We build cluster tools for wafer processing and need a dual-arm vacuum wafer transfer robot for their central chambers.
Each robot comes on a floor stand that has the chamber's port, for acceptance runs and training before it goes into a tool.

1. 300 a year. A premium product: uptime and cleanliness count for more than price.
2. One wafer per arm, 200 mm or 300 x 0.775 mm, touched only from below. Swap a finished wafer for a fresh one at a station within 8 s.
3. The chamber is clear to Ø1,050 and 210 mm above its floor. Stations lie all round it, with wafer centres up to 950 mm from the axis, behind slots 336 wide and 50 high that start at the chamber wall.
4. Wafers are handed over 135 mm above the floor, ±10 mm between stations; each slot is centred on its station's height. Load-lock shelves have a 10 mm pitch.
5. Placement repeats within 0.2 mm at the wafer's centre.
6. Port: Ø264 bore, flat seal face out to Ø320, 16 M8 on Ø296. The robot goes in from above, with 650 mm free below the floor.
7. Chamber at 1e-7 mbar, often vented; helium leakage under 1e-8 mbar l/s; arms at up to 80 °C.
8. If power fails, the arms keep their height, with the chamber pumped or vented.
9. Our controller supplies 200 V through two 12-pin M23 plugs, and has one 25-pin D-sub for signals.
10. Yearly service from below, with the robot in its port and the chamber under vacuum.
11. On the stand, the port's top face is 750 mm above the floor. With an arm out, a 300 N push at that height must not tip it. Complete mass at most 190 kg.

The maker has milling, turning, grinding, sheet-metal work and a clean assembly room, and regular suppliers for welding, castings, forgings, mouldings, ceramics, coatings, motion parts and electronics.

The designer's answer:

**What the chamber fixes**

The wafer's centre must go out to 950 mm while the forearm's end stays inside the 525 mm wall: the lower forearm hangs 28 mm below its wafer, and a slot centred on the wafer leaves 25. With a 62 mm round at the wrist, the hand must be at least 950 + 62 − 525 = 487 mm long. I take 540. The wrist then stands at 410 and the forearm ends at 472.

Link and forearm are both 300 long, so reach = 540 + 600 cos f, where f is half the elbow's angle. Reach runs from 220 to 1,050 over 181° of elbow. Folded, the widest point is the wrist, at 320 + 62 = 382 mm.

The forks are 11 mm apart in height. With 5 mm of handover above and below, a 50 mm lift covers stations that differ by ±14 mm.

**Two arms on three shafts**

| Choice | Taken | Alternative, and why it loses |
|---|---|---|
| Turning | Both links fixed together; one turn, two reaches | Independent arms need a fourth nested shaft. With another 20 mm on the bellows' diameter, air pushes with 1,300 N against a 1,400 N lift. |
| Angle between links | 124° | At 180° the folded hands point 64° apart, a long turn in every swap. At 124° they are 8.5° apart (124 + 2 x 122.23 − 360). |
| Wrist | Belt from a pulley fixed to the link, 30:60 teeth | A wrist motor would put windings and cables in vacuum. |
| Lift's vacuum wall | Bellows 96 x 120 round the nested shafts | A bellows of 150 mean diameter takes 0.1013 x π/4 x 150² = 1,790 N, too much for this lift. |

The price of the shared turn is that the idle arm swings through up to 90° while the other extends.

**Air pushes harder than weight**

On the bellows' mean diameter of 108, air lifts the carriage with 0.1013 x π/4 x 108² = 930 N. When the chamber is vented, only weight remains, the other way. A 1.27 N m motor on a 5 mm lead gives 1.27 x 2π/0.005 x 0.9 = 1,400 N. Its brake must hold 930 x 0.005/2π = 0.74 N m.

The shafts occupy the centre, so the ball screw stands 92 mm off it. That makes a moment of 85 N m. Guide blocks 200 mm apart take it as 430 N per pair, and two cheeks close the carriage into a box against tilt.

**Three shafts through one bellows**

Journals of 60, 40 and 20 mm run inside each other. Each has a ring magnet between two pole rings, whose ten tips hold magnetic fluid in a 0.05 mm gap. I estimate that the seals hold 2.5, 1.6 and 1.7 bar, still to be tested. The shafts are of magnetic 17-4PH, because they close the magnets' circuit.

Three hollow actuators stack under the seals, and each shaft passes through those above its own. No cable crosses a rotary joint, so stations can lie all round.

The aluminium carriage outgrows the steel shafts by 12.8e-6 x 138 x 20 = 0.035 mm between neighbouring actuators for each 20 K. Each reach shaft's bearings and seal therefore float 0.2 mm each way, and the actuator alone locates the shaft.

**Arms that pass by 2 mm**

Link undersides are 51 and 71 mm above the chamber floor at mid-stroke, and forearm tops 119 and 161. Each hand is 9 mm thick and passes its neighbours with 2 mm as drawn; what sag and tolerances leave of this over the whole stroke must be worked out before release. Links and forearms are trays that leave metal between the belt's strands against sag. The lid lies on top.

Elbow posts and housings are of 430 steel. An aluminium housing would outgrow the 37 mm bearing ring by 0.03 mm over 60 K, more than its 0.01 press fit.

All four belts are 850 mm long with steel cords; an eccentric roller takes up the difference. At 80 N a strand, both strands stay tight up to 160 N x 0.0398 m = 6.4 N m at the elbow. The drive can give 23, so hard starts loosen one strand, and a tooth may jump. The controller must keep the elbow under 6.4 N m, or the belts must be set tighter; which of the two is still open.

The forks are alumina, 2.5 mm thick, with pads 0.95 high. Between wafers at 10 mm pitch this leaves (10 − 0.775 − 3.45)/2 = 2.9 mm above and below.

**Pieces, materials, processes**

At 300 a year I cut most pieces from stock and keep tooling to small moulds and dies.

| Family | Material | Process, and what it asks |
|---|---|---|
| Links, forearms, hand plates | 6061-T6 | Milled from plate; pockets with round corners |
| Carriage, column frame | 6061-T6 | Milled, but for turned end plates and laser-cut cheeks; aligned faces cut in one set-up |
| Shafts, pole rings | 17-4PH | Turned and ground; relief grooves at the shafts' shoulders |
| Flange, seal housing, clamp hubs | 304 | Turned, drilled; the housing's bearing seats ground |
| Elbow posts, housings, idler rollers | 430 | Turned; bearing seats ground |
| Pulleys | 6061-T6 | Turned; tooth grooves milled |
| Lids, column covers | 5052 | Routed; cut and rolled |
| Forks | Alumina | Fired, ground flat |
| Wafer pads | FFKM | Moulded, parting below the wafer face |
| Stand | S235; plywood panels | Plates laser-cut, angles sawn, welded, coated |

Aluminium keeps the mass down: in steel, the spine, adapter plate and seat ring alone would add 23 kg.

Bought: actuators, lift motor, ball screw, rails, bearings, belts, magnets, O-rings, sockets and screws. Screws in blind holes in vacuum are drilled through.

**A stand that does not tip**

The base plate is 16 mm steel, about 45 kg, and sits low. The nearer feet are 215 mm from the centre line. 155 kg x 9.81 x 0.215 = 327 N m; an extended arm (say 6 kg at 0.6 m) takes off 35. The rest resists 390 N at 750 mm.

**Order of assembly**

1. Weld and coat the frame; add feet, three panels, seat ring and adapter plate.
2. Build the seal unit: outer shaft in its housing, then the two inner cartridges, then the bellows.
3. Build the column round its spine: rails, carriage, actuators, lift drive, end plates, flange.
4. Lower the seal unit in, clamp the shafts, then screw down the housing, so that it takes its place from the clamped shaft.
5. Wire and cover the column, and lower it through the port; then screw on the rear panel.
6. Add lower link, upper link, then forearms with their belts, lids and hands.

**Check against the brief**

| Need | Verdict |
|---|---|
| Wafers touched from below only | Met: four pads a fork, 82 mm from the wafer's centre, so within the 100 mm radius of the smaller size |
| Swap in 8 s | To be tested. Four strokes at 1.4 s, two lifts at 0.6 and a change of arm at 0.3 make 7.1 s |
| Chamber Ø1,050 x 210 | Met: 382 mm radius folded, forearm to 472 at 950 reach, 188 high at the top of overtravel |
| Reach 950, all round | Met: 1,050 and ±360° |
| Slots 336 x 50 | Met: 18 mm each side of a 300 mm wafer; the hand dips 13 mm below the station's height, where there are 25 |
| Heights ±10 | Met: ±14 |
| 10 mm shelves | 2.9 mm each side before sag; to be tested |
| Repeat within 0.2 mm | Missed while the arms warm up: from 20 to 80 °C link and forearm alone add 23.6e-6 x 410 x 60 = 0.58 mm at 950 reach. Before any robot goes into a tool, the controller must correct the reach from a sensor near the chamber wall that sees the hand plate's front edge pass, whose exact place and wiring are to be worked out. With this correction, and at steady heat, to be tested |
| Port, 650 below | Met: Ø260 column through the Ø264 bore, 590 deep; Ø320 flange with 16 M8 on Ø296 |
| Vacuum, leakage, 80 °C | To be tested |
| Height held without power | Braked; 0.74 N m to be proved |
| Controller's plugs | Pins suffice for the robot itself: 12 and 9 in the M23 plugs, 18 in the D-sub. The buyer must confirm that the controller also gives 24 V for brake and home sensor and 5 V for the encoders; the sensor that corrects the reach must share the D-sub, where 7 of 25 pins are free: to be checked |
| Service from below | Met for greasing and the encoders' backup cell: the covers come off downward out of a groove 4.6 mm deep, with 60 mm free under the column |
| Port's face at 750 mm | Met: 731 + 6 + 13 = 750 |
| Acceptance runs and training on the stand | Missed until a fence keeps people out of the arms' reach. How far out it stands, its door's lock and how that lock cuts the drives through the controller are to be worked out, and the buyer must say whether the fence counts toward the 190 kg |
| 300 N push | Met by estimate, 390 N |
| 190 kg | Estimated 155 kg; to be weighed |
| Premium cost | Not costed |
| Uptime, cleanliness | Not shown: the lives of bellows, belts and seals must be worked out, and particles counted on wafers |

Weak spots that stay open:
- I estimate that the lower wafer sinks 1.7 mm at full reach. Levelling screws and the lift must correct it.
- The inner shaft is long and thin, about 1,800 N m/rad, so the upper arm is the softer one and may ring near 13 Hz. If a calculation shows that it doesn't settle within the swap's time, it needs gentler starts or a stiffer shaft.
- The belts are the largest gas load, which must be set against the speed of the chamber's pumps, a figure to ask of the buyer. Changing a link belt takes its forearm off, and for the lower link's belt the whole upper arm too.
- The turn and reach drives have no brakes, so on the open stand an arm can run on into a trainee after a stop. Before any run or training the stand needs a fence beyond the arms' reach, with a door that stays locked until they stand still and keeps all drives off while it is open; this takes floor space. The model doesn't yet have this fence and its door, nor the sensor that corrects the reach and its wiring.

design.py (build123d, millimetres) builds the pieces and their assembly, and ends with product, the parts list, where each made piece names the folder of its shop programs. Its other words: bodies: what moves as one, the first standing still; joins: how the copies of a body hold; joints: a tree, each at 0 in the pose drawn; stops: copies that meet at the end of a range; couples: gears, screws, belts and cables; springs: their two ends; order: each copy with the way it comes from, and how far; show: about six seconds of the product at work; yearly: how many are made in a year; spec: the ratings, loads, sizes and flows of such a product; drives: what moves each axis; tools: tool points with their payload; unit: two parts of one bought reducer or screw; harnesses: wires and cables with their ends, holds and runs, cut to length; fills: oil, gas, sand, potting or vacuum in a vessel, not drawn. Part 1 of 5:

FILE: design.py
"""Dual-arm vacuum wafer transfer robot on its stand: lift, turn and two reaches."""

import math
from collections import namedtuple
from functools import cache

from build123d import *


# ---------------------------------------------------------------- axes and pose
LINK, HAND = 300, 540  # centre to elbow and elbow to wrist; wrist to wafer centre
BRANCH = 124  # between the two lower links
REACH = (220, 1050)
STROKE, OVERTRAVEL = 50, 2  # the lift stands at mid-stroke, and runs so far past each end before it meets a buffer
OVERSWING = 2  # degrees that an elbow turns past each end of its range before it meets its stop
LINK_HEADING = (134, 134 - BRANCH)  # pairs are lower arm, upper arm
FOLD = (45, -120.5)  # from a link's heading to its hand's

# ---------------------------------------------------------------- fits and threads
FIT, CLOSE, SNUG = 0.04, 0.02, 0.01  # off a spigot; off a clamped or glued round, or one that must slide when hot; off a ground one that slides in
PRESS = {2: 0.012, 15: 0.011, 28: 0.01, 37: 0.01, 78: 0.03}  # how tight a pin or a bearing ring of that diameter sits: r6, m5, M5, M5 and N6
NIP = 0.2  # a clamp stands so far off its seat, and bears only on what it holds
LEAD_IN, EDGE = 0.5, 0.3  # chamfers of seats and spigots; of short or thin ones, and of edges that a hand meets
COATED_EDGE = 0.5  # chamfer of the stand's steel plates, as powder thins on a sharp edge
RELIEF_W, SHORT_RELIEF, RELIEF_D = 2, 1, 0.6  # groove at a ground shoulder: wide, wide at a short seat, and off the diameter
DOWEL_D, DOWEL_L, DOWEL_IN, DOWEL_OUT, VENT_D = 5, 12, 8, 4.5, 2  # ISO 2338, shut in between two blind holes
DOWEL_SLOT = 6  # the second dowel of a pair stands in a slot so long, which points at the first
PIN_D, PIN_L, PIN_IN = 3, 8, 5.5  # slotted spring pins, ISO 8752
LOCATOR_D, LOCATOR_SHANK, LOCATOR_IN, LOCATOR_OUT = 3, 2, 4, 2.3  # a round and a diamond pin bring a hand or fork back to its taught place
PITCH = {2.5: 0.45, 3: 0.5, 4: 0.7, 5: 0.8, 6: 1, 8: 1.25, 16: 2}
CLEAR = {2.5: 2.9, 3: 3.4, 4: 4.5, 5: 5.5, 6: 6.6, 8: 9}
COUNTERBORE = {3: 6.5, 4: 8, 5: 10, 6: 11, 8: 15}
SQUEEZE = 0.24  # of an O-ring's cord
UP, DOWN, RIGHT, LEFT, BACK, FRONT = (0, 0, 1), (0, 0, -1), (1, 0, 0), (-1, 0, 0), (0, 1, 0), (0, -1, 0)
ABOVE, BELOW = (Align.CENTER, Align.CENTER, Align.MIN), (Align.CENTER, Align.CENTER, Align.MAX)


def polar(radius, angle, x=0, y=0):
    return x + radius * math.cos(math.radians(angle)), y + radius * math.sin(math.radians(angle))


def circle(diameter, count, start=0, x=0, y=0):
    """Points evenly spaced on a bolt circle."""
    return [polar(diameter / 2, start + 360 * k / count, x, y) for k in range(count)]


def pairs(*points):
    """Each point and its mirror image in the X axis."""
    return [(x, side * y) for x, y in points for side in (1, -1)]


def corners(x, y):
    return pairs((x, y), (-x, y))


# ---------------------------------------------------------------- stand
STAND, STAND_H, PANEL_T = 640, 729, 9
FRAME = STAND - 2 * PANEL_T
FLOOR_GAP = 2  # under the long panels, so that the feet carry the stand
BASE_Z, BASE_T = 86, 16
BASE_EDGE = [(340, 190), (354, 190), (354, 279), (322, FRAME / 2)]  # a lug for each foot
BASE_OPENING = 300
HATCH_W, HATCH_H = 220, 190  # the controller's cables come in through the rear panel
FEET = corners(336, 215)
FOOT_D, FOOT_H, FOOT_THREAD, FOOT_NECK = 70, 142, 16, 36
TOP_Z, TOP_T, TOP_OPENING = 719, 12, 380
POST, POST_T = 50, 5  # angle steel
POST_Z = BASE_Z + BASE_T
POST_HOLE, POST_LEVELS = 30, (58, 308, 558)  # panel screws, from the corner and from the base
BATTEN_W, BATTEN_T, BATTEN_L, BATTEN_IN, PILOT_D, PILOT_L = 40, 24, 580, 3, 2.8, 20  # housed and glued in the panels
SERVICE_LEVELS, SERVICE_GAP = (-210, 40, 210), 1  # the rear panel unscrews from outside; from its battens' middle
POST_CORNER = FRAME / 2 + BATTEN_IN - BATTEN_T
DECK_Z = TOP_Z + TOP_T
FELT, FELT_T, FELT_OPENING = 618, 3, 531
SEAT_D, SEAT_T, SEAT_FLOOR = 530, 12, 6
SEAT_BOLTS = circle(508, 8, 22.5)
ADAPTER_D, ADAPTER_T = 486, 13
ADAPTER_GROOVE, ADAPTER_GROOVE_H = (318, 330), 2  # round the seal face
PORT_BOSS_D, PORT_BOSS_H = 370, 9  # under the adapter plate
ADAPTER_Z = DECK_Z + SEAT_FLOOR
ADAPTER_BOLTS, ADAPTER_JACKS = circle(424, 12), circle(466, 4, 45)

# ---------------------------------------------------------------- flange and bellows
FLANGE_Z = ADAPTER_Z + ADAPTER_T
FLANGE_D, FLANGE_T = 320, 18
FLANGE_BOLTS, FLANGE_EYES = circle(296, 16), circle(296, 2, 11.25)  # two M8 take the lifting eyes
SPIGOT_D, SPIGOT_H, FLANGE_BORE, REGISTER_H = 264, 6, 150, 2  # the register centres the column
DISC_D, DISC_T, DISC_SEAT, DISC_MOUTH = 204, 10, 7, 110
DISC_BOLTS, DISC_SINK, DISC_ACCESS = circle(174, 8), 5.5, 9  # from the air side, through holes in the top ring
FLANGE_RING, DISC_RING, FOOT_RING = (270, 4), (184, 3), (106, 3)  # O-rings, bore and cord
DOVETAIL_MOUTH, DOVETAIL_ANGLE = 3.6, 24  # the flange's groove faces down, and grips its ring
FOOT_PILOT_D, FOOT_PILOT_H = FOOT_RING[0], 5  # on the collar: centres the O-ring and the bellows foot
BELLOWS_OD, BELLOWS_ID, BELLOWS_L, WELD_NECK, NECK_BORE = 120, 96, 70, 4, 114
LIP_T, LIP_GROOVE, LIP_ROOT = 0.5, 1.5, 117  # a thin lip on each neck melts with the end diaphragm
BELLOWS_Z = FLANGE_Z + DISC_SEAT - WELD_NECK - BELLOWS_L
COLLAR_D, COLLAR_T, BELLOWS_FOOT_T = 146, 12, 9  # seal housing's collar and the foot on it
COLLAR_TOP = BELLOWS_Z - WELD_NECK - BELLOWS_FOOT_T
FOOT_BOLTS, COLLAR_BOLTS = circle(132, 8, 22.5), circle(132, 4, 45)  # all from below, away from the diaphragms

# ---------------------------------------------------------------- column
COLUMN_D, COLUMN_L, END_T, COVER_T, TOP_RING_BORE = 256, 590, 12, 2, 158
COLUMN_Z, COLUMN_TOP = FLANGE_Z - COLUMN_L, FLANGE_Z - SPIGOT_H
SPINE_Z, SPINE_L = COLUMN_Z + END_T, COLUMN_TOP - COLUMN_Z - 2 * END_T
SPINE_Y, LAND_H = 100, 2
SPINE_STEPS = ((132, 8), (92, 18), (72, 21))  # wide and thick: the back is stepped to lie within the covers
SPINE_RIB_W, SPINE_RIB_H = 11, 14  # along both front edges, low enough for a grease gun's slim nozzle to pass
UPRIGHT_T, UPRIGHT_W, UPRIGHT_X = 12, 40, 42
SCREW_Y = -92  # the ball screw's axis
UPRIGHT_HOLES = (-10, 10)
CAGE_BOLTS_SPINE, CAGE_DOWELS = ([(x, SPINE_Y + SPINE_STEPS[1][1] / 2) for x in row] for row in ((-38, 0, 38), (-22, 22)))
CAGE_BOLTS = CAGE_BOLTS_SPINE + [(side * UPRIGHT_X, SCREW_Y + y) for side in (1, -1) for y in UPRIGHT_HOLES]
HANGER_BOLTS = [polar(110, angle) for angle in (0, 45, 135, 180, 220, 320)]
COVER_ANGLES, COVER_GAP = (-82, -32, 32, 82), 1  # the screws lie flush, as the column passes through the port
REST_HOLE, GRIP_D, GRIP_H, GRIP_ANGLE = 3.2, 30, 7, 15  # an unscrewed cover hangs on a pin, until a finger in the bottom plate's notch swings it off
COVER_TUCK, COVER_PLAY = 4, 0.6  # the covers' top edges lie in a groove of the flange, so that they come off downward with the robot in its port
COVER_H, COVER_WINDOW = COLUMN_TOP - COLUMN_Z + COVER_TUCK, (108, 82, 65, 6)  # window: along the arc, high, its middle, corners
VENT_W, VENT_L, VENT_ANGLES, VENT_LEVELS = 5, 50, [side * angle for side in (1, -1) for angle in range(40, 71, 6)], (65, 520)  # the motors' heat leaves by these slots

# ---------------------------------------------------------------- lift
RAIL_X, RAIL_W, RAIL_H, RAIL_L, RAIL_Z = 36, 15, 12.5, 340, 350  # size 15 profile rail
RAIL_HOLES, RACEWAYS = [20 + 60 * k for k in range(6)], [(side * RAIL_W / 2, -8.5) for side in (1, -1)]
GUIDE_H, BLOCK_W, BLOCK_L, BLOCK_GAP = 24, 34, 57, 4.5
BLOCK_HOLES, BLOCK_THREAD, BLOCK_BODY, NIPPLE_Y, NIPPLE_ELBOW = corners(13, 13), 7, 40, -19, 8
BLOCKS = [(side * RAIL_X, z) for side in (1, -1) for z in (420, 620)]
PLATE_W, PLATE_T, PLATE_Z, GROOVE = 146, 14, 317, 2  # carriage plate
PLATE_BACK = SPINE_Y - GUIDE_H
PLATE_FRONT = PLATE_BACK - PLATE_T
EAR_Y, EAR_T, EAR_X = PLATE_FRONT + GROOVE, 16, 66.5  # where head and shelves bolt to the plate
HEAD_W, HEAD_H, HEAD_ROOT, HEAD_LEVELS = 116, 58, 3, (10, 29, 48)
HEAD_TOP = COLLAR_TOP - COLLAR_T
HEAD_Z = HEAD_TOP - HEAD_H
SHELF_T, SHELF_ROOT = 14, 3.5
CHEEK_W, CHEEK_T, CHEEK_Y, CHEEK_CORNER, CHEEK_HOLES = 64, 10, -15, 4, (-25, 0, 25)
KEY_HOLE = 14  # in the cheeks, for the key of the clamp hubs' screws
DOG_Z, DOG_H, STOP_W, STOP_D, STOP_H, STOP_HOLES = 520, 16, 32, 20, 14, (-9.5, 9.5)
BUFFER_D, BUFFER_H, BUFFER_STUD = 12, 6, 8
STOP_Y = SPINE_Y - LAND_H - STOP_D / 2
LIFT_END, BUFFER_CRUSH = STROKE / 2 + OVERTRAVEL, BUFFER_H / 2
STOP_FACE = DOG_H / 2 + LIFT_END + BUFFER_H  # from the dog's middle
SCREW_D, LEAD, SCREW_L, SCREW_KEY = 16, 5, 118, 6
NUT_D, NUT_L, NUT_FLANGE, NUT_FLANGE_T, NUT_FLATS = 28, 32, 48, 10, 40
NUT_BOLTS, NUT_NIPPLE = circle(38, 4, 45) + circle(38, 2, 90), -67.5  # DIN 69051 form B; the nipple looks out between the uprights
NUT_BORE, LUG_W, LUG_L = NUT_D + 0.2, 54, 80
HEAD_WINDOW, BRACKET_WINDOW, BRACKET_BORE = (64, 22), (28, 38), 38
BRACKET_Z, BRACKET_H, BRACKET_D, BRACKET_LEVELS = 470, 72, 60, (22, 58)
BRACKET_W, BRACKET_TOP = 2 * UPRIGHT_X - UPRIGHT_T, BRACKET_Z + BRACKET_H
BRACKET_SINK = 4
CAP_D, CAP_T, CAP_BOLTS = 58, 5, circle(47, 4)
CUP_FLANGE, CUP_LIP = 6, 6
THRUST_TOP = BRACKET_TOP + CUP_FLANGE
MOTOR_W, MOTOR_L, MOTOR_FLANGE, MOTOR_PILOT, MOTOR_SHAFT = 60, 135, 8, 50, 14  # 60 mm servo flange
MOTOR_BOLTS = circle(70, 4, 45)
COUPLING_D, COUPLING_L, COUPLING_Z, SCREW_END = 32, 34, 487, 10
COUPLING_HUB, COUPLING_SCREW = 14, (4, -11)  # each hub's length; the seat of its pinch screw

# ---------------------------------------------------------------- rotary drives and seal unit
Bearing = namedtuple("Bearing", "bore outside width")
B6812, B6808, B6804, B6902, B6805, B7001, CROSSED = (Bearing(*b) for b in ((60, 78, 10), (40, 52, 7), (20, 32, 7), (15, 28, 7), (25, 37, 7), (12, 28, 8), (50, 66, 8)))
RING_CORNER = 0.3  # of the bearings' rings
Actuator = namedtuple("Actuator", "flange flange_t bolts screw pilot motor length output output_bolts output_screws recess hollow collar")
SIZE_25 = Actuator(114, 30, 102, 5, 86, 88, 109, 80, 70, 12, 50, 27, 60)
SIZE_20 = Actuator(94, 25, 84, 4, 74, 74, 108, 67, 58, 6, 40, 19, 50)
NOSE = 12  # an actuator's output face above its mounting face
OUTPUT_Z = (HEAD_Z + NOSE, 474, 337)  # triples are outer, middle and inner shaft
ACTUATORS = (SIZE_25, SIZE_20, SIZE_20)
TAILS = (36, 26, 18)  # the shafts' lower ends
HUB_PILOT_H = 3  # centres a clamp hub in the recess of its actuator's output
HUB_FLANGE, HUB_H, HUB_SLIT, HUB_SLIT_Z, HUB_SCREW_Z, HUB_SEAT, HUB_WALL = 6, 24, 1.2, 8, 16.5, 8, 5.5  # clamp hubs
FLAT_L, FLAT_DEPTH = 12, 1  # two on each tail, for the hub's set screws
POLE_H, MAGNET_H, SEAL_GAP, POLE_CORD = 10, 5, 0.05, 1.5
POLE_TIPS, TIP_PITCH, TIP_W, TIP_DEPTH, POLE_GROOVE = 5, 1.5, 0.5, 1, 2.1
TIP_LEVELS = [TIP_PITCH * (n + 1) for n in range(POLE_TIPS)]
SLEEVE_WALL, SLEEVE_LIP, SLEEVE_RELIEF = 2, 1.5, 0.5  # non-magnetic cups round the pole rings that sit in a hollow shaft
POLE_SEATS, POLE_FLOAT = (75, B6808.outside, B6804.outside), 0.1  # the outer seal lies below its bearing's shoulder, so that no press loads the magnet
MAGNETS = ((63, 74.8), (42, 47.8), (22, 27.8))  # bore and outside; by calculation, with a fluid of 35 mT the seals hold about 2.5, 1.6 and 1.7 bar
SEAL_H, NUT_ROOM = 2 * POLE_H + MAGNET_H, 12
LockNut = namedtuple("LockNut", "d pitch outside high")  # by journal; a seal shaft's thread is the smaller, and passes the pole tips and their fluid untouched
LOCK_NUTS = {60: LockNut(58, 1.5, 74, 8), 40: LockNut(38, 1, 48, 7), 20: LockNut(19, 0.75, 28, 7), 12: LockNut(12, 1, 22, 5.4)}
RETAINER_THREADS, RETAINER_PITCH, RETAINER_H, RETAINER_NOSE, RETAINER_SLOT = {52: 55, 32: 35}, 1, 7, 2.5, (4, 2)  # ring nuts, by the bore that they close
END_FLOAT = 0.2  # each way: its actuator locates a reach shaft, whose bearings and seal slide in their seat as the carriage warms
NOTCH_W, NOTCH_DEPTH, NUT_LOCK_Z = 3.3, 2, -4  # four notches for a hook spanner; a brass-tipped screw between two of them keeps the preload set

# ---------------------------------------------------------------- arms
HUB_D, HUB_L = 86, 24
LINK_Z, FOREARM_Z, HAND_Z = (801, 821), (851, 893), (871, 882)  # undersides
LINK_T, FOREARM_T, HAND_T, LID_T, LID_EDGE = 27, 18, 9, 2.5, 0.8
LINK_SHAPE = ((0, 74), (225, 68), (LINK, 52))  # place and radius of the rounds that the outline wraps
FOREARM_SHAPE = ((0, 52), (110, 60), (LINK, 62))
STEP_X = 30  # the lower link steps down here to seat the upper one
HEEL_T, HEEL_RAMP = 9, (154, 184)  # the upper forearm is deeper at the elbow
SPACER_D, SPACER_GAP = 94, 1
LINK_ROOMS, LINK_FLOOR = (44, 44), 6  # radii of the rooms for the near and the far pulley
FOREARM_ROOMS, FOREARM_FLOOR = (36, 54), 3
CHANNEL_W, ROLLER_ROOM, RIB_CORNER = 16, 34.5, 3  # each strand runs in a channel, and all else is left solid against sag
RIB_SCREW = (84, 0)
LINK_RIM, ELBOW_LID_SCREWS = pairs((125, 66), (145, 66), (225, 63), (236, 63)), pairs(polar(48, 45, LINK))
LID_SEAM, SEAM_GAP = LINK - SPACER_D / 2 - 2, 0.2  # a link's lid ends short of the spacer, so that it comes off with the arm in place
LINK_LID_SCREWS = ([RIB_SCREW, (45, 67), *LINK_RIM], [(-70, 0), *pairs(polar(70, 100)), *LINK_RIM])
FOREARM_LID_SCREWS = pairs((0, 48), (110, 56), (205, 57), polar(58, 45, LINK))
HUB_SPIGOT, HUB_SPIGOT_H, HUB_BOLTS = 60, 2, circle(72, 8, 22.5)
BRANCH_BOLTS, BRANCH_DOWELS = (60, (0, 70, 120, 174, -BRANCH, 298)), (68, (107, 287))  # radius and angles on the lower link, one screw in each rib
SHAFT_HEADS, SHAFT_HOLES, SHAFT_BOLTS = (48, 28), (50, 32), (circle(41, 6), circle(18, 4, 45))  # middle and inner shaft, and their holes in the links
SHAFT_PINS = (circle(41, 2, 30), circle(20, 2))  # spring pins drive their pulleys
PULLEY_JACKS = (circle(41, 2, 90), circle(20, 2, 90))  # two M4 push a pulley off its pins
PULLEY_SEAT = 12  # the shaft heads' tops above their link's underside
SEAL_TOP = (LINK_Z[0] - HUB_L - 1, LINK_Z[0] + HUB_SPIGOT_H - RETAINER_H - 1, LINK_Z[0] + PULLEY_SEAT - RETAINER_H - 1)  # top of each upper bearing
SEAL_BEARINGS = (B6812, B6808, B6804)
HOUSING_SPIGOT, HOUSING_SEAT = 8, B6812.outside - PRESS[B6812.outside]
HOUSING_PLAY = 0.1  # the housing takes its place from the clamped shaft, and is screwed down after it
HOUSING_Z = HEAD_TOP - HOUSING_SPIGOT
POLE_Z = [top - b.width - SEAL_H - play for top, b, play in zip(SEAL_TOP, SEAL_BEARINGS, (POLE_FLOAT, 0, 0))]
SEAL_BOTTOM = (HOUSING_Z, POLE_Z[1] - B6808.width, POLE_Z[2] - B6804.width)  # underside of each lower bearing

BELT_PITCH, BELT_W, BELT_L, BELT_BACK, CORD_LINE = 5, 9, 850, 1.7, 0.57  # HTD 5M, set to 80 N a strand
TOOTH_R, TOOTH_H, TOOTH_FLANK, TIP_CORNER = 1.5, 2.1, 6, 0.45  # zero-clearance grooves: they have the form of the belts' teeth
DRIVE_TEETH, ELBOW_TEETH, FIXED_TEETH, WRIST_TEETH = 45, 50, 30, 60
LINK_PULLEY, LINK_BELT_Z = (6.8, 7.8, 17.2), 8  # pulley's underside, flange top and tooth top
FOREARM_PULLEY, FOREARM_BELT_Z = (3.8, 4.8, 14.2), 5
KEEPER_T, KEEPER_BOSS_H, FLANGE_RISE = 0.8, 2.5, 2.5  # a keeper is the upper flange of each belt's small pulley; flanges stand so far past the teeth
KEEPER_BOSSES = (50, 30)  # for the screws of the middle shaft; of the inner shaft or an elbow post
LINK_IDLER, FOREARM_IDLER = (175, 27.3), (200, 17.4)  # from here an eccentric takes up or lets out 2 of a belt's length
ROLLER_D, ROLLER_LIP, ROLLER_WALL = 60, 2, 2.5  # a back idler for steel cords, wider than its bearing by the lip at each side
ECCENTRIC, ECCENTRIC_BASE, ECCENTRIC_PIN, ECCENTRIC_SEAT = 3.5, 3, 3, B6902.bore + PRESS[B6902.bore]
POST_SPIGOT, POST_FOOT_D, POST_FOOT_T, POST_BOLTS = 16, 48, 5, circle(38, 6)  # elbow post
POST_TOP, POST_TOP_BOLTS, POST_PINS = 7, circle(15, 4, 45), circle(17, 2)  # above the forearm's underside
FIXED_FLOOR = POST_TOP + 2 * NIP  # the fixed pulley stands off its post, and bears only on the bearings
ELBOW_SEAT, ELBOW_BEARING_Z = B6805.outside - PRESS[B6805.outside], LINK_FLOOR + POST_FOOT_T + 1
NECK_D, ELBOW_TUBE_D, ELBOW_FLANGE_T, ELBOW_BOLTS = 70, 46, 3, circle(61, 6, 30)
SPACER_Z = LINK_T + SPACER_GAP
NECK_TOP, ELBOW_TOP, HEEL_SINK = SPACER_Z - ELBOW_FLANGE_T, 2.5, 8  # the bearing housing ends so far above the forearm's underside
ELBOW_RANGE = [2 * math.degrees(math.acos((reach - HAND) / (2 * LINK))) for reach in REACH]  # from link to forearm, folded and stretched
BUMPER_D, BUMPER_R, BUMPER_GAP = 9, 29.5, 0.5  # the elbow's stop, a rubber sleeve on a dowel, stands in a recess under the pulley
BUMPERS = [polar(BUMPER_R, math.copysign(sum(ELBOW_RANGE) / 2, fold), LINK) for fold in FOLD]
BUMPER_ROOF, BUMPER_ARC = DOWEL_L + BUMPER_GAP, (ELBOW_RANGE[0] - ELBOW_RANGE[1]) / 2 + OVERSWING + math.degrees(math.asin(BUMPER_D / 2 / BUMPER_R))
WRIST_Z, WRIST_BORE, WRIST_SHOULDER, WRIST_LIP, WRIST_RING_T = 5, 34, 55, 61, 2
WRIST_TOP = WRIST_Z + CROSSED.width
WRIST_FACE, WRIST_ROOF = WRIST_TOP - NIP, WRIST_TOP + WRIST_RING_T + 0.6
WRIST_HUB_D, WRIST_HUB_BOLTS = 86, circle(76, 6, 30)
TRIM_HOLE, TRIM_BORE, TRIM_SINK = 3.9, 7, 2  # wide holes let a hub turn 0.7 degrees each way on its pulley, which squares the hand
WRIST_LOCATORS = [Rot(0, 0, angle) * Pos(38, 0) for angle in (42, 222)]
WRIST_RING_BOLTS = circle(43, 4, 45)
WRIST_BOLTS, WRIST_JACKS = circle(76, 6, -7), circle(76, 6, 7)
STUB_D, STUB_IN, STUB_BOLTS = 32, 1.5, circle(22, 4, 45)  # the upper hand hangs on a stub

HAND_W, LAP_FROM, LAP_TO, LAP_W, LAP_T = 124, 112, 168, 104, 4
LAP_BOLTS, LAP_JACKS = pairs((158, 43), (158, 27)), pairs((120, 45))  # the jacks press the hand plate's heel down, which lifts the fork
HAND_POCKET, HAND_CORNER = 5.5, 1
CLAMP_FROM, CLAMP_TO, CLAMP_T = 261, 299, 2
CLAMP_BOLTS = pairs((272, 15), (272, 43), (290, 35))
FORK_LOCATORS = [(282, 24), (282, -43)]  # unlike, so that a fork fits one way up only
FORK_FROM, FORK_TO, FORK_T, FORK_W = 265, 616, 2.5, 108
FORK_ROOT_W, FORK_SHOULDER, FORK_TIP_W, CROTCH_X, CROTCH_R = 100, 348, 16, 438, 16
FORK_Z = HAND_T - CLAMP_T - FORK_T
PADS = pairs((HAND - 68, 46), (HAND + 68, 46))  # within a 200 mm wafer
PAD_D, PAD_H, PAD_RIM, PAD_STEM = 6, 0.95, 0.85, 3
PAD_FOOT, PAD_SINK = 4, 5.4  # its barb snaps into a countersink under the fork

# ---------------------------------------------------------------- electrics
SOCKET_X, SOCKET_PLATE_W, SOCKET_PLATE_H, SOCKET_PLATE_T, SOCKET_FOOT = 102, 146, 110, 3, 26
SOCKET_PLATE_BOLTS = pairs((84, 56))
POWER_SOCKETS, POWER_HOLES = [(-28, 30), (-28, 62)], corners(9.9, 9.9)  # M23 square flange; y and z on the plate
SIGNAL_SOCKET, SIGNAL_HOLES = (18, 30), [(-23.5, 0), (23.5, 0)]  # D-sub 25
POWER_CUTOUT, SIGNAL_CUTOUT = 20.5, (42.5, 11.5, 2)
SIGNAL_BODY, SIGNAL_SHELL, SIGNAL_FLANGE, JACK_POST_H = (41.3, 10.7), (38.4, 7.9), 1.2, 6  # IEC 60807-3, shell size 3
EARTH_STUD, EARTH_WASHER, EARTH_NUT, EARTH_RING = (10, 72), 0.5, 3.2, 0.8
EARTH_SEATS = (-SOCKET_PLATE_T, -SOCKET_PLATE_T - EARTH_WASHER - EARTH_NUT - EARTH_RING)  # one washer and nut hold the stud, the others the ring terminal
BOARD_X, BOARD_W, BOARD_L, BOARD_T, BOARD_CORNER, STANDOFF_H = -72, 70, 110, 1.6, 3, 8
BOARD_HOLES = corners(BOARD_W / 2 - 5, BOARD_L / 2 - 5)
CELL_X, CELL_Y = -23, 25
CELL_HOLES = [(CELL_X + 6, CELL_Y - 2.75), (CELL_X - 6, CELL_Y - 49.25)]  # AA cell holder
SOCKET_FLANGE, SOCKET_BACK, SIGNAL_BACK = 2.5, 12, 8
OUTLET_D, OUTLET_L, OUTLET_Z, OUTLET_ANGLE = 12, 6, 14, 22.5  # lead glands: power toward +x, encoder toward -x
CLIP_W, CLIP_T, CLIP_ARM = 10, 1.2, 14  # P-clips
CLIP_BORES = {"Power": {"small": 6.5, "medium": 12.5, "large": 12.5, "last": 12.5, "motor": 11}, "Signal": {"small": 5, "medium": 9.5, "large": 11, "last": 11, "motor": 5}}
CLIP_SIZES = ("small", "medium", "large", "large", "large", "last", "motor")  # along a harness, and one for the lift motor's leads
SCREEN_CLAMPS = ("last", "motor")  # of metal: they close on the cables' bared screens, and earth them to the column all round
CLIP_LEVELS, FIXED_CLIP_LEVELS, CLIP_POST = (350, 490, 590), (570, 440, 300, 260), 25  # on the carriage; on the uprights, the first two on posts
CLIP_TILT = 25  # the last clip of a bundle leads it toward its plugs
LEAD_CLIP_BOLT, LEAD_CLIP_BORE = (14, 62), 8  # the signal socket's lead, on the bottom plate
SENSOR_D, SENSOR_L, SENSOR_X, SENSOR_Z = 8, 30, 28, HEAD_Z + NUT_L - 2  # it sees the edge of the head's lug near mid-stroke

CAP, SUNK, BUTTON, GRUB, WOOD = "ISO4762", "ISO10642", "ISO7380", "ISO4026", "WOOD"
SCREWS = {  # stainless, but for the clamp hubs'; those of the drives, on the air side, are set with threadlocker
    "Panel screw": (WOOD, 4, 25), "Seat screw": (CAP, 6, 16), "Adapter screw": (CAP, 6, 20), "Flange screw": (CAP, 8, 20),
    "Disc screw": (CAP, 4, 12), "Foot screw": (CAP, 4, 16), "Collar screw": (CAP, 5, 65), "Hanger screw": (CAP, 6, 20),
    "Cage screw": (CAP, 6, 20), "Cover screw": (SUNK, 2.5, 8), "Rail screw": (CAP, 4, 16), "Block screw": (CAP, 4, 12),
    "Stop screw": (CAP, 5, 25), "Dog screw": (CAP, 5, 20), "Ear screw": (CAP, 6, 25), "Nut screw": (CAP, 5, 20),
    "Cheek screw": (CAP, 5, 20), "Bracket screw": (CAP, 6, 20), "Cap screw": (SUNK, 4, 20), "Motor screw": (CAP, 5, 16),
    "Turn actuator screw": (CAP, 5, 40), "Reach actuator screw": (CAP, 4, 35), "Output screw": (CAP, 4, 12), "Pinch screw": (CAP, 6, 20), "Set screw": (GRUB, 6, 12),
    "Nut lock screw": (GRUB, 3, 4), "Hub screw": (SUNK, 5, 16), "Branch screw": (CAP, 5, 16), "Middle shaft screw": (SUNK, 3, 10), "Inner shaft screw": (SUNK, 4, 12),
    "Post screw": (SUNK, 4, 10), "Fixed pulley screw": (SUNK, 4, 16), "Eccentric screw": (SUNK, 4, 12),
    "Link lid screw": (SUNK, 2.5, 8), "Forearm lid screw": (SUNK, 2.5, 8), "Lower elbow screw": (SUNK, 4, 35), "Upper elbow screw": (CAP, 4, 50),
    "Wrist ring screw": (SUNK, 2.5, 6), "Wrist hub screw": (BUTTON, 3, 12), "Lower wrist screw": (CAP, 4, 10), "Upper wrist screw": (SUNK, 4, 16),
    "Wrist levelling screw": (GRUB, 4, 8), "Lap screw": (SUNK, 3, 8), "Lap levelling screw": (GRUB, 4, 4), "Fork screw": (SUNK, 2.5, 8),
    "Socket plate screw": (BUTTON, 4, 12), "Socket screw": (CAP, 2.5, 6), "Clip screw": (BUTTON, 4, 8), "Board screw": (BUTTON, 3, 6), "Earth stud": (BUTTON, 4, 12),
}
HIGH_TENSILE = ("Output screw", "Pinch screw")
VENTED = {f"{name} screw" for name in (  # drilled through, as they sit in blind holes in vacuum
    "Flange", "Hub", "Branch", "Middle shaft", "Inner shaft", "Fixed pulley", "Link lid", "Forearm lid", "Lower elbow", "Upper elbow", "Wrist ring", "Lower wrist", "Upper wrist")}


# ---------------------------------------------------------------- features
def spot(x, y, z, out=UP):
    """A place on a face, its Z axis pointing out of the metal."""
    return Location(Plane((x, y, z), z_dir=out))


def spots(points, z, out=UP):
    return [spot(x, y, z, out) for x, y in points]


def sunk(size):
    """How deep a cap screw's head is let in."""
    return size + 0.5


def drill(at, diameter, depth):
    with Locations(*at):
        Cylinder(diameter / 2, depth, align=BELOW, mode=Mode.SUBTRACT)


def tap(at, size, depth):
    """Blind tapped holes, drilled three pitches deeper than the thread."""
    drill(at, size, depth)
    drill(at, size - PITCH[size], depth + 3 * PITCH[size])


def vented_dowel_hole(at, depth, through):
    """Reamed short of its pilot, and open to the far face so that it traps no air."""
    pilot = DOWEL_D - 0.2
    drill(at, DOWEL_D, depth)
    drill(at, pilot, depth + 0.5)
    drill(at, VENT_D, through)
    with Locations(*[place * Pos(0, 0, -depth - 0.5) for place in at]):
        Cone(0, pilot / 2, pilot / 2 * math.tan(math.radians(20)), align=BELOW, mode=Mode.SUBTRACT)


def dowel_slot(first, second):
    """At the second dowel of a pair: its flanks set the heading, and its length takes up the error in the dowels' distance."""
    with BuildSketch(mode=Mode.PRIVATE) as slot:
        SlotOverall(DOWEL_SLOT, DOWEL_D)
    extrude(Plane(second.position, second.position - first.position, Plane(second).z_dir) * slot.sketch, -DOWEL_OUT, mode=Mode.SUBTRACT)


def counterbore(at, size, depth, sink=None):
    drill(at, CLEAR[size], depth)
    drill(at, COUNTERBORE[size], sink or sunk(size))


def countersink(at, size, depth, head=2.24):
    drill(at, CLEAR[size], depth)
    with Locations(*at):
        Cone(size / 2, head * size / 2, (head - 1) * size / 2, align=BELOW, mode=Mode.SUBTRACT)


def lead_in(at, diameter, size=LEAD_IN):
    with Locations(*at):
        Cone(diameter / 2, diameter / 2 + size, size, align=BELOW, mode=Mode.SUBTRACT)


def break_edges(plate, size=EDGE):
    """Chamfers all edges of a plate's underside and top."""
    levels = plate.faces().filter_by(Plane.XY).group_by(Axis.Z)
    chamfer([edge for face in levels[0] + levels[-1] for edge in face.edges()], size)


def bore_seat(at, diameter, depth):
    """An H7 bore with its lead-in."""
    drill(at, diameter, depth)
    lead_in(at, diameter)


def profile(*points):
    """Half the section of a turned piece, from diameters and heights; a third number chamfers that corner."""
    tips, line = [Vector(d / 2, 0, z) for d, z, *_ in points], []
    for point, before, tip, after in zip(points, tips[-1:] + tips, tips, tips[1:] + tips):
        line += [tip + (other - tip).normalized() * point[2] for other in (before, after)] if point[2:] else [tip]
    return Face(Wire.make_polygon(line))


def tube(bore, outside, low, high):
    return profile((bore, low), (outside, low), (outside, high), (bore, high))


def ring_groove(ring, z, way):
    """Section of a face groove for an O-ring, cut upward (1) or downward (-1) from z."""
    bore, cord = ring
    return tube(bore - 0.4, bore + 2.6 * cord, z, z + way * cord * (1 - SQUEEZE))


def dovetail_groove(ring):
    """Section of a face groove, cut upward from z = 0, whose mouth is narrower than the cord."""
    middle, deep = sum(ring), ring[1] * (1 - SQUEEZE)
    floor = DOVETAIL_MOUTH + 2 * deep * math.tan(math.radians(DOVETAIL_ANGLE))
    return profile((middle - DOVETAIL_MOUTH, 0), (middle + DOVETAIL_MOUTH, 0), (middle + floor, deep, LEAD_IN), (middle - floor, deep, LEAD_IN))


def relief(diameter, z, way, wide=RELIEF_W):
    """Section of the groove in which the grinding wheel runs out, upward (1) or downward (-1) from a shoulder at z."""
    return tube(diameter - RELIEF_D, diameter + RELIEF_D, z, z + way * wide)


def ring_level(ring):
    """An O-ring's middle below the face that holds its groove."""
    return ring[1] * (1 - SQUEEZE) / 2


def wrap(wheels, z=0):
    """The face inside a band led anticlockwise round wheels (x, y, radius); a negative radius presses from outside."""
    leave = []
    for (x0, y0, r0), (x1, y1, r1) in zip(wheels, wheels[1:] + wheels[:1]):
        leave.append(math.degrees(math.atan2(y1 - y0, x1 - x0) - math.acos((r0 - r1) / math.hypot(x1 - x0, y1 - y0))))
    edges = []
    for k, (x, y, r) in enumerate(wheels):
        turn = (leave[k] - leave[k - 1]) % 360 - 360 * (r < 0)
        arc = [(*polar(r, leave[k - 1] + turn * part, x, y), z) for part in (0, 0.5, 1)]
        x1, y1, r1 = wheels[(k + 1) % len(wheels)]
        edges += [Edge.make_three_point_arc(*arc), Edge.make_line(arc[2], (*polar(r1, leave[k], x1, y1), z))]
    return Face(Wire(edges))


def outline(rounds, z=0, grow=0):
    """A link's plan: straight flanks between rounds that lie along X."""
    wheels = [(x, 0, r + grow) for x, r in rounds]
    return wrap(wheels + wheels[-2:0:-1], z)


def tip_radius(teeth):
    return teeth * BELT_PITCH / (2 * math.pi) - CORD_LINE


def timing(near, far, turn=0, heading=0):
    """The least turn at which the near pulley meshes with a belt that lies at `heading`, its far pulley turned by `turn` against it."""
    r0, r1 = tip_radius(near) + CORD_LINE, tip_radius(far) + CORD_LINE
    slant = math.asin((r1 - r0) / LINK)
    cord = r0 * (math.pi / 2 - slant) + LINK * math.cos(slant) + r1 * (math.pi / 2 + slant + math.radians(turn))
    return math.remainder(heading + 180 + math.degrees(cord / r0), 360 / near)


FIXED_TIMING = Rot(0, 0, timing(FIXED_TEETH, WRIST_TEETH))  # of the fixed pulley on its post, so that the hand stands radial


def tooth_form():
    """Of a belt's tooth and a pulley's groove alike; the pulley's tip circle passes the origin, and X points away from its axis."""
    nose = TOOTH_R - TOOTH_H
    return outline(((nose, TOOTH_R), (nose + 1, TOOTH_R + math.sin(math.radians(TOOTH_FLANK)))))


def pulley_groove(teeth):
    """The wall of the groove that lies on the X axis, with the rounds at its mouth."""
    with BuildSketch(mode=Mode.PRIVATE) as rim:
        Circle(tip_radius(teeth))
        with Locations((tip_radius(teeth), 0)):
            add(tooth_form(), mode=Mode.SUBTRACT)
        fillet(rim.vertices().sort_by(Axis.X)[-2:], TIP_CORNER)
    return Wire(rim.edges().sort_by(SortBy.LENGTH)[:-1])


def pulley_blank(teeth, levels):
    """A toothed rim over a flange that carries the belt."""
    (low, flange, top), radius, groove = levels, tip_radius(teeth), pulley_groove(teeth)
    mouth = math.degrees(math.asin(abs((groove @ 0).Y) / radius))
    land = Edge.make_circle(radius, start_angle=mouth, end_angle=360 / teeth - mouth)
    rim = Face(Wire([edge.rotate(Axis.Z, 360 * n / teeth) for n in range(teeth) for edge in (*groove.edges(), land)]))
    revolve(tube(0, 2 * (radius + FLANGE_RISE), low, flange))
    extrude(Pos(0, 0, flange) * rim, top - flange, UP)


def shoulders(bearing):
    """Diameters of a shaft's and a housing's shoulder that each touch one ring only."""
    step = round((bearing.outside - bearing.bore) * 0.28)
    return bearing.bore + step, bearing.outside - step


# ---------------------------------------------------------------- stand
def make_base_plate():
    right = [(x, -y) for x, y in reversed(BASE_EDGE)] + BASE_EDGE
    with BuildPart() as part:
        with BuildSketch() as plan:
            Polygon(*right, *[(-x, -y) for x, y in right], align=None)
            fillet(plan.vertices(), 4)
            Circle(BASE_OPENING / 2, mode=Mode.SUBTRACT)
        extrude(amount=BASE_T)
        break_edges(part, COATED_EDGE)
        drill(spots(FEET, BASE_T), FOOT_THREAD, BASE_T)
        lead_in(spots(FEET, BASE_T), FOOT_THREAD)
    return part.part


POST_SCREWS = [spot(POST_HOLE, POST_T, z, BACK) for z in POST_LEVELS] + [spot(POST_T, POST_HOLE, z, RIGHT) for z in POST_LEVELS]


def make_stand_post():
    with BuildPart() as part:
        with BuildSketch():
            Polygon((0, 0), (POST, 0), (POST, POST_T), (POST_T, POST_T), (POST_T, POST), (0, POST), align=None)
        extrude(amount=TOP_Z - POST_Z)
        countersink(POST_SCREWS, 4, POST_T, head=2)
    return part.part


def make_top_plate():
    with BuildPart() as part:
        with BuildSketch():
            RectangleRounded(FRAME, FRAME, 2)
            Circle(TOP_OPENING / 2, mode=Mode.SUBTRACT)
        extrude(amount=TOP_T)
        break_edges(part, COATED_EDGE)
        drill(spots(SEAT_BOLTS + ADAPTER_BOLTS, TOP_T), 6, TOP_T)
    return part.part


BATTENS = [(side * (POST_CORNER - POST_HOLE), POST_Z + POST_LEVELS[1]) for side in (1, -1)]


def make_panel_batten():
    """Takes the screws from a post; its glued face lies on the XZ plane."""
    with BuildPart() as part:
        Box(BATTEN_W, BATTEN_T, BATTEN_L, align=(Align.CENTER, Align.MIN, Align.CENTER))
        drill([spot(0, BATTEN_T, z - POST_LEVELS[1], BACK) for z in POST_LEVELS], PILOT_D, PILOT_L)
    return part.part


def make_rear_batten():
    """Stays on its post when the rear panel is taken off."""
    blank = make_panel_batten()
    with BuildPart() as part:
        add(blank)
        drill([spot(0, 0, z, FRONT) for z in SERVICE_LEVELS], PILOT_D, PILOT_L)
    return part.part


def panel(width, bottom):
    """Its inner face lies on the XZ plane, with a housing for each batten."""
    with BuildPart() as part:
        Box(width, PANEL_T, STAND_H - bottom, align=(Align.CENTER, Align.MAX, Align.MIN))
        with BuildSketch(Plane.XZ):
            with Locations(*[(x, z - bottom) for x, z in BATTENS]):
                RectangleRounded(BATTEN_W + 0.2, BATTEN_L + 14, 7)
        extrude(amount=BATTEN_IN, mode=Mode.SUBTRACT)
    return part.part


def make_long_panel():
    return panel(STAND, FLOOR_GAP)


def make_short_panel():
    return panel(FRAME, POST_Z)


SERVICE_SCREWS = [spot(x, -PANEL_T, z + rise - POST_Z, FRONT) for x, z in BATTENS for rise in SERVICE_LEVELS]


def make_rear_panel():
    blank = panel(FRAME - SERVICE_GAP, POST_Z)
    with BuildPart() as part:
        add(blank)
        with BuildSketch(Plane.XZ):
            RectangleRounded(HATCH_W, 2 * HATCH_H, 20)
        extrude(amount=PANEL_T, mode=Mode.SUBTRACT)
        countersink(SERVICE_SCREWS, 4, PANEL_T, head=2)
    return part.part


def make_deck_felt():
    with BuildPart() as part:
        with BuildSketch():
            Rectangle(FELT, FELT)
            Circle(FELT_OPENING / 2, mode=Mode.SUBTRACT)
        extrude(amount=FELT_T)
    return part.part


def make_seat_ring():
    with BuildPart() as part:
        revolve(profile((TOP_OPENING, 0, EDGE), (SEAT_D, 0, EDGE), (SEAT_D, SEAT_T, 1), (ADAPTER_D, SEAT_T, LEAD_IN), (ADAPTER_D, SEAT_FLOOR), (TOP_OPENING, SEAT_FLOOR, EDGE)))
        counterbore(spots(SEAT_BOLTS, SEAT_T), 6, SEAT_T)
        lead_in(spots(SEAT_BOLTS, SEAT_T), COUNTERBORE[6], EDGE)
        drill(spots(ADAPTER_BOLTS, SEAT_FLOOR), CLEAR[6], SEAT_FLOOR)
    return part.part


def make_adapter_plate():
    """Has the port of a transfer chamber's floor: bore, seal face and 16 M8, which are blind, as they lie on the seal's vacuum side."""
    rim, (inner, outer), floor = ADAPTER_D - 0.2, ADAPTER_GROOVE, ADAPTER_T - ADAPTER_GROOVE_H
    with BuildPart() as part:
        revolve(profile((SPIGOT_D, -PORT_BOSS_H, LEAD_IN), (PORT_BOSS_D, -PORT_BOSS_H, LEAD_IN), (PORT_BOSS_D, 0), (rim, 0, LEAD_IN), (rim, ADAPTER_T, 1),
                        (outer, ADAPTER_T, EDGE), (outer, floor), (inner, floor), (inner, ADAPTER_T, EDGE), (SPIGOT_D, ADAPTER_T, 1)))
        counterbore(spots(ADAPTER_BOLTS, ADAPTER_T), 6, ADAPTER_T)
        lead_in(spots(ADAPTER_BOLTS, ADAPTER_T), COUNTERBORE[6], EDGE)
        drill(spots(ADAPTER_JACKS, ADAPTER_T), 8, ADAPTER_T)
        lead_in(spots(ADAPTER_JACKS, ADAPTER_T), 8, EDGE)
        tap(spots(FLANGE_BOLTS, ADAPTER_T), 8, 12.5)
    return part.part


def make_levelling_foot():
    with BuildPart() as part:
        revolve(profile((0, 0), (FOOT_D, 0), (FOOT_D, 4), (FOOT_D - 8, 9), (34, 18), (FOOT_THREAD, 20), (FOOT_THREAD, FOOT_H - 1.5), (FOOT_THREAD - 3, FOOT_H), (0, FOOT_H)))
        with BuildSketch(Plane.XY.offset(FOOT_NECK)):
            RegularPolygon(12, 6, major_radius=False)
        extrude(amount=-14)
    return part.part


# ---------------------------------------------------------------- flange and bellows
def make_mounting_flange():
    spigot, register, low = SPIGOT_D - 0.2, TOP_RING_BORE - 0.1, -SPIGOT_H - REGISTER_H
    with BuildPart() as part:
        revolve(profile((FLANGE_BORE, low, 1), (register, low, LEAD_IN), (register, -SPIGOT_H), (spigot, -SPIGOT_H, 1), (spigot, 0), (FLANGE_D, 0, 1), (FLANGE_D, FLANGE_T, 1),
                        (DISC_D, FLANGE_T, LEAD_IN), (DISC_D, DISC_SEAT), (FLANGE_BORE, DISC_SEAT, 1)))
        revolve(tube(COLUMN_D - COVER_PLAY, COLUMN_D + 2 * COVER_T + COVER_PLAY, -SPIGOT_H, COVER_TUCK + COVER_PLAY - SPIGOT_H), mode=Mode.SUBTRACT)
        revolve(dovetail_groove(FLANGE_RING), mode=Mode.SUBTRACT)
        revolve(ring_groove(DISC_RING, DISC_SEAT, -1), mode=Mode.SUBTRACT)
        counterbore(spots(FLANGE_BOLTS, FLANGE_T), 8, FLANGE_T)
        lead_in(spots(FLANGE_BOLTS, FLANGE_T), COUNTERBORE[8], EDGE)
        drill(spots(FLANGE_EYES, FLANGE_T), 8, FLANGE_T)
        lead_in(spots(FLANGE_EYES, FLANGE_T), 8, EDGE)
        counterbore(spots(DISC_BOLTS, -SPIGOT_H, DOWN), 4, DISC_SEAT + SPIGOT_H, DISC_SINK)
        tap(spots(HANGER_BOLTS, -SPIGOT_H, DOWN), 6, 10)
    return part.part


def lip_groove(end, way):
    """The levels of the groove behind a weld lip, above (1) or below (-1) the neck's end."""
    return end + way * LIP_T, end + way * (LIP_T + LIP_GROOVE)


def make_bellows_disc():
    rim = DISC_D - 0.2
    with BuildPart() as part:
        revolve(profile((BELLOWS_ID, 0, EDGE), (NECK_BORE, 0), (NECK_BORE, -WELD_NECK), (BELLOWS_OD, -WELD_NECK), (BELLOWS_OD, 0), (rim, 0, LEAD_IN), (rim, DISC_T, LEAD_IN),
                        (DISC_MOUTH, DISC_T, 1), (DISC_MOUTH, 2), (BELLOWS_ID, 2, LEAD_IN)))
        revolve(tube(LIP_ROOT, BELLOWS_OD, *lip_groove(-WELD_NECK, 1)), mode=Mode.SUBTRACT)
        tap(spots(DISC_BOLTS, 0, DOWN), 4, 6)
    return part.part


def make_bellows():
    """Edge-welded diaphragms, with the vacuum inside."""
    with BuildPart() as part:
        revolve(tube(BELLOWS_ID, BELLOWS_OD, 0, BELLOWS_L))  # the room that the folds take
    return part.part


def make_bellows_foot():
    top, pilot = BELLOWS_FOOT_T + WELD_NECK, FOOT_PILOT_H + 0.5
    with BuildPart() as part:
        revolve(profile((BELLOWS_ID, pilot, EDGE), (FOOT_PILOT_D, pilot), (FOOT_PILOT_D, 0), (COLLAR_D, 0, LEAD_IN), (COLLAR_D, BELLOWS_FOOT_T, LEAD_IN), (BELLOWS_OD, BELLOWS_FOOT_T), (BELLOWS_OD, top),
                        (NECK_BORE, top), (NECK_BORE, BELLOWS_FOOT_T), (BELLOWS_ID, BELLOWS_FOOT_T, LEAD_IN)))
        revolve([ring_groove(FOOT_RING, 0, 1), tube(LIP_ROOT, BELLOWS_OD, *lip_groove(top, -1))], mode=Mode.SUBTRACT)
        lead_in([spot(0, 0, 2 * ring_level(FOOT_RING), DOWN)], FOOT_PILOT_D)
        drill(spots(FOOT_BOLTS, BELLOWS_FOOT_T), 4, BELLOWS_FOOT_T)
    return part.part


# ---------------------------------------------------------------- column
def rim_spots(radius, turns=(0, 180), angles=COVER_ANGLES):
    return [spot(*polar(radius, turn + angle), END_T / 2, (*polar(1, turn + angle), 0)) for turn in turns for angle in angles]


def make_top_ring():
    dowels = spots(CAGE_DOWELS, 0, DOWN)
    with BuildPart() as part:
        revolve(tube(TOP_RING_BORE, COLUMN_D, 0, END_T))
        chamfer(part.edges().filter_by(GeomType.CIRCLE), LEAD_IN)
        drill(dowels[:1], DOWEL_D, DOWEL_OUT)
        dowel_slot(*dowels)
        counterbore(spots(CAGE_BOLTS, END_T), 6, END_T)
        drill(spots(HANGER_BOLTS, END_T), CLEAR[6], END_T)
        drill(spots(DISC_BOLTS, END_T), DISC_ACCESS, END_T)
    return part.part


def make_bottom_plate():
    dowels = spots(CAGE_DOWELS, END_T)
    with BuildPart() as part:
        Cylinder(COLUMN_D / 2, END_T, align=ABOVE)
        chamfer(part.edges().filter_by(GeomType.CIRCLE), LEAD_IN)
        drill(dowels[:1], DOWEL_D, DOWEL_OUT)
        dowel_slot(*dowels)
        counterbore(spots(CAGE_BOLTS, 0, DOWN), 6, END_T)
        drill(spots([*SOCKET_PLATE_BOLTS, LEAD_CLIP_BOLT], END_T), 4, END_T)
        drill(spots([(BOARD_X + x, y) for x, y in BOARD_HOLES], END_T), 3, END_T)
        tap(rim_spots(COLUMN_D / 2), 2.5, 7)
        drill(rim_spots(COLUMN_D / 2, angles=[0]), PIN_D, PIN_L - COVER_T)
        drill(spots(circle(COLUMN_D, 2, GRIP_ANGLE), 0, DOWN), GRIP_D, GRIP_H)
    return part.part


STOP_LEVELS = [DOG_Z + side * (STOP_FACE + STOP_H / 2) for side in (-1, 1)]

def make_spine():
    """A channel that carries the rails, which lie against the land between them."""
    with BuildPart() as part:
        with BuildSketch():
            with Locations((0, SPINE_Y)):
                for wide, thick in SPINE_STEPS:
                    Rectangle(wide, thick, align=(Align.CENTER, Align.MIN))
                Rectangle(2 * RAIL_X - RAIL_W, LAND_H, align=(Align.CENTER, Align.MAX))
                with GridLocations(SPINE_STEPS[0][0] - SPINE_RIB_W, 0, 2, 1):
                    Rectangle(SPINE_RIB_W, SPINE_RIB_H, align=(Align.CENTER, Align.MAX))
        extrude(amount=SPINE_L)
        tap([spot(side * RAIL_X, SPINE_Y, RAIL_Z + z - SPINE_Z, FRONT) for side in (1, -1) for z in RAIL_HOLES], 4, 11)
        tap([spot(x, SPINE_Y - LAND_H, z - SPINE_Z, FRONT) for x in STOP_HOLES for z in STOP_LEVELS], 5, 12)
        tap(spots(CAGE_BOLTS_SPINE, SPINE_L) + spots(CAGE_BOLTS_SPINE, 0, DOWN), 6, 16)
        drill(spots(CAGE_DOWELS, SPINE_L) + spots(CAGE_DOWELS, 0, DOWN), DOWEL_D, DOWEL_IN)
    return part.part


def make_upright():
    """The two uprights hold the lift bracket between them; the counterbores face outward."""
    with BuildPart() as part:
        Box(UPRIGHT_T, UPRIGHT_W, SPINE_L, align=ABOVE)
        ends = [(0, y) for y in UPRIGHT_HOLES]
        tap(spots(ends, SPINE_L) + spots(ends, 0, DOWN), 6, 16)
        counterbore([spot(UPRIGHT_T / 2, y, BRACKET_Z + z - SPINE_Z, RIGHT) for y in UPRIGHT_HOLES for z in BRACKET_LEVELS], 6, UPRIGHT_T, BRACKET_SINK)
        drill([spot(UPRIGHT_T / 2, 0, z - SPINE_Z, RIGHT) for z in FIXED_CLIP_LEVELS], 4, UPRIGHT_T)
        drill([spot(UPRIGHT_T / 2, 0, SENSOR_Z - SPINE_Z, RIGHT)], SENSOR_D, UPRIGHT_T)  # M8 x 1
    return part.part


def make_column_cover():
    with BuildPart() as part:
        revolve(tube(COLUMN_D, COLUMN_D + 2 * COVER_T, 0, COVER_H).rotate(Axis.Z, COVER_GAP / 2 - 90), revolution_arc=180 - COVER_GAP)
        countersink(rim_spots(COLUMN_D / 2 + COVER_T, [0]), 2.5, 2 * COVER_T)
        drill(rim_spots(COLUMN_D / 2 + COVER_T, [0], [0]), REST_HOLE, 2 * COVER_T)
        with BuildSketch(*[Plane.YZ.rotated((0, 0, angle)).offset(COLUMN_D / 2) for angle in VENT_ANGLES]):
            with Locations(*[(0, z) for z in VENT_LEVELS]):
                SlotOverall(VENT_L, VENT_W, rotation=90)
        extrude(amount=2 * COVER_T, both=True, mode=Mode.SUBTRACT)
    return part.part


def make_socket_cover():
    wide, high, middle, corner = COVER_WINDOW
    arc, shell = math.degrees(2 * wide / (COLUMN_D + COVER_T)), make_column_cover()
    with BuildPart() as window:
        revolve(tube(COLUMN_D - 2, COLUMN_D + 2 * COVER_T + 2, middle - high / 2, middle + high / 2).rotate(Axis.Z, -arc / 2), revolution_arc=arc)
        fillet(window.edges().sort_by(SortBy.LENGTH)[:4], corner)
    with BuildPart() as part:
        add(shell)
        add(window.part, mode=Mode.SUBTRACT)
    return part.part


# ---------------------------------------------------------------- lift
def make_guide_rail():
    with BuildPart() as part:
        Box(RAIL_W, RAIL_H, RAIL_L, align=(Align.CENTER, Align.MAX, Align.MIN))
        drill(spots(RACEWAYS, RAIL_L), 3.2, RAIL_L)
        counterbore([spot(0, -RAIL_H, z, FRONT) for z in RAIL_HOLES], 4, RAIL_H)
    return part.part


def grease_nipple():
    with BuildPart() as part:
        with BuildSketch():
            RegularPolygon(3, 6, major_radius=False)
        extrude(amount=2.5)
        revolve(profile((0, -2), (3.6, -2), (3.6, 4.5), (5, 4.5, 0.5), (5, 7.5, 1.2), (0, 7.5)))
    return part.part


def make_guide_block():
    """A steel body between two end caps with wipers; its angled nipple looks out between spine and carriage."""
    nipple = grease_nipple()
    with BuildPart() as part:
        for long, inset in ((BLOCK_BODY, 0), (BLOCK_L, 0.5)):
            with BuildSketch():
                with Locations((0, -BLOCK_GAP)):
                    Rectangle(BLOCK_W - 2 * inset, GUIDE_H - BLOCK_GAP - inset, align=(Align.CENTER, Align.MAX))
                Rectangle(RAIL_W + 0.1, 2 * RAIL_H + 0.1, mode=Mode.SUBTRACT)
                with Locations(*RACEWAYS):
                    Circle(1.57)  # ball rows
            extrude(amount=long / 2, both=True)
        with Locations((0, NIPPLE_Y, -BLOCK_L / 2)):
            Box(NIPPLE_ELBOW, NIPPLE_ELBOW, NIPPLE_ELBOW, align=BELOW)
        add(spot(NIPPLE_ELBOW / 2, NIPPLE_Y, -(BLOCK_L + NIPPLE_ELBOW) / 2, RIGHT) * nipple)
        drill([spot(x, -GUIDE_H, z, FRONT) for x, z in BLOCK_HOLES], 4, BLOCK_THREAD)
    return part.part


def make_stop_block():
    with BuildPart() as part:
        Box(STOP_W, STOP_D, STOP_H)
        counterbore([spot(x, -STOP_D / 2, 0, FRONT) for x in STOP_HOLES], 5, STOP_D)
        drill([spot(0, 0, STOP_H / 2)], 4, STOP_H)
    return part.part


def make_buffer():
    with BuildPart() as part:
        Cylinder(BUFFER_D / 2, BUFFER_H, align=ABOVE)
        Cylinder(2, BUFFER_STUD, align=BELOW)
    return part.part
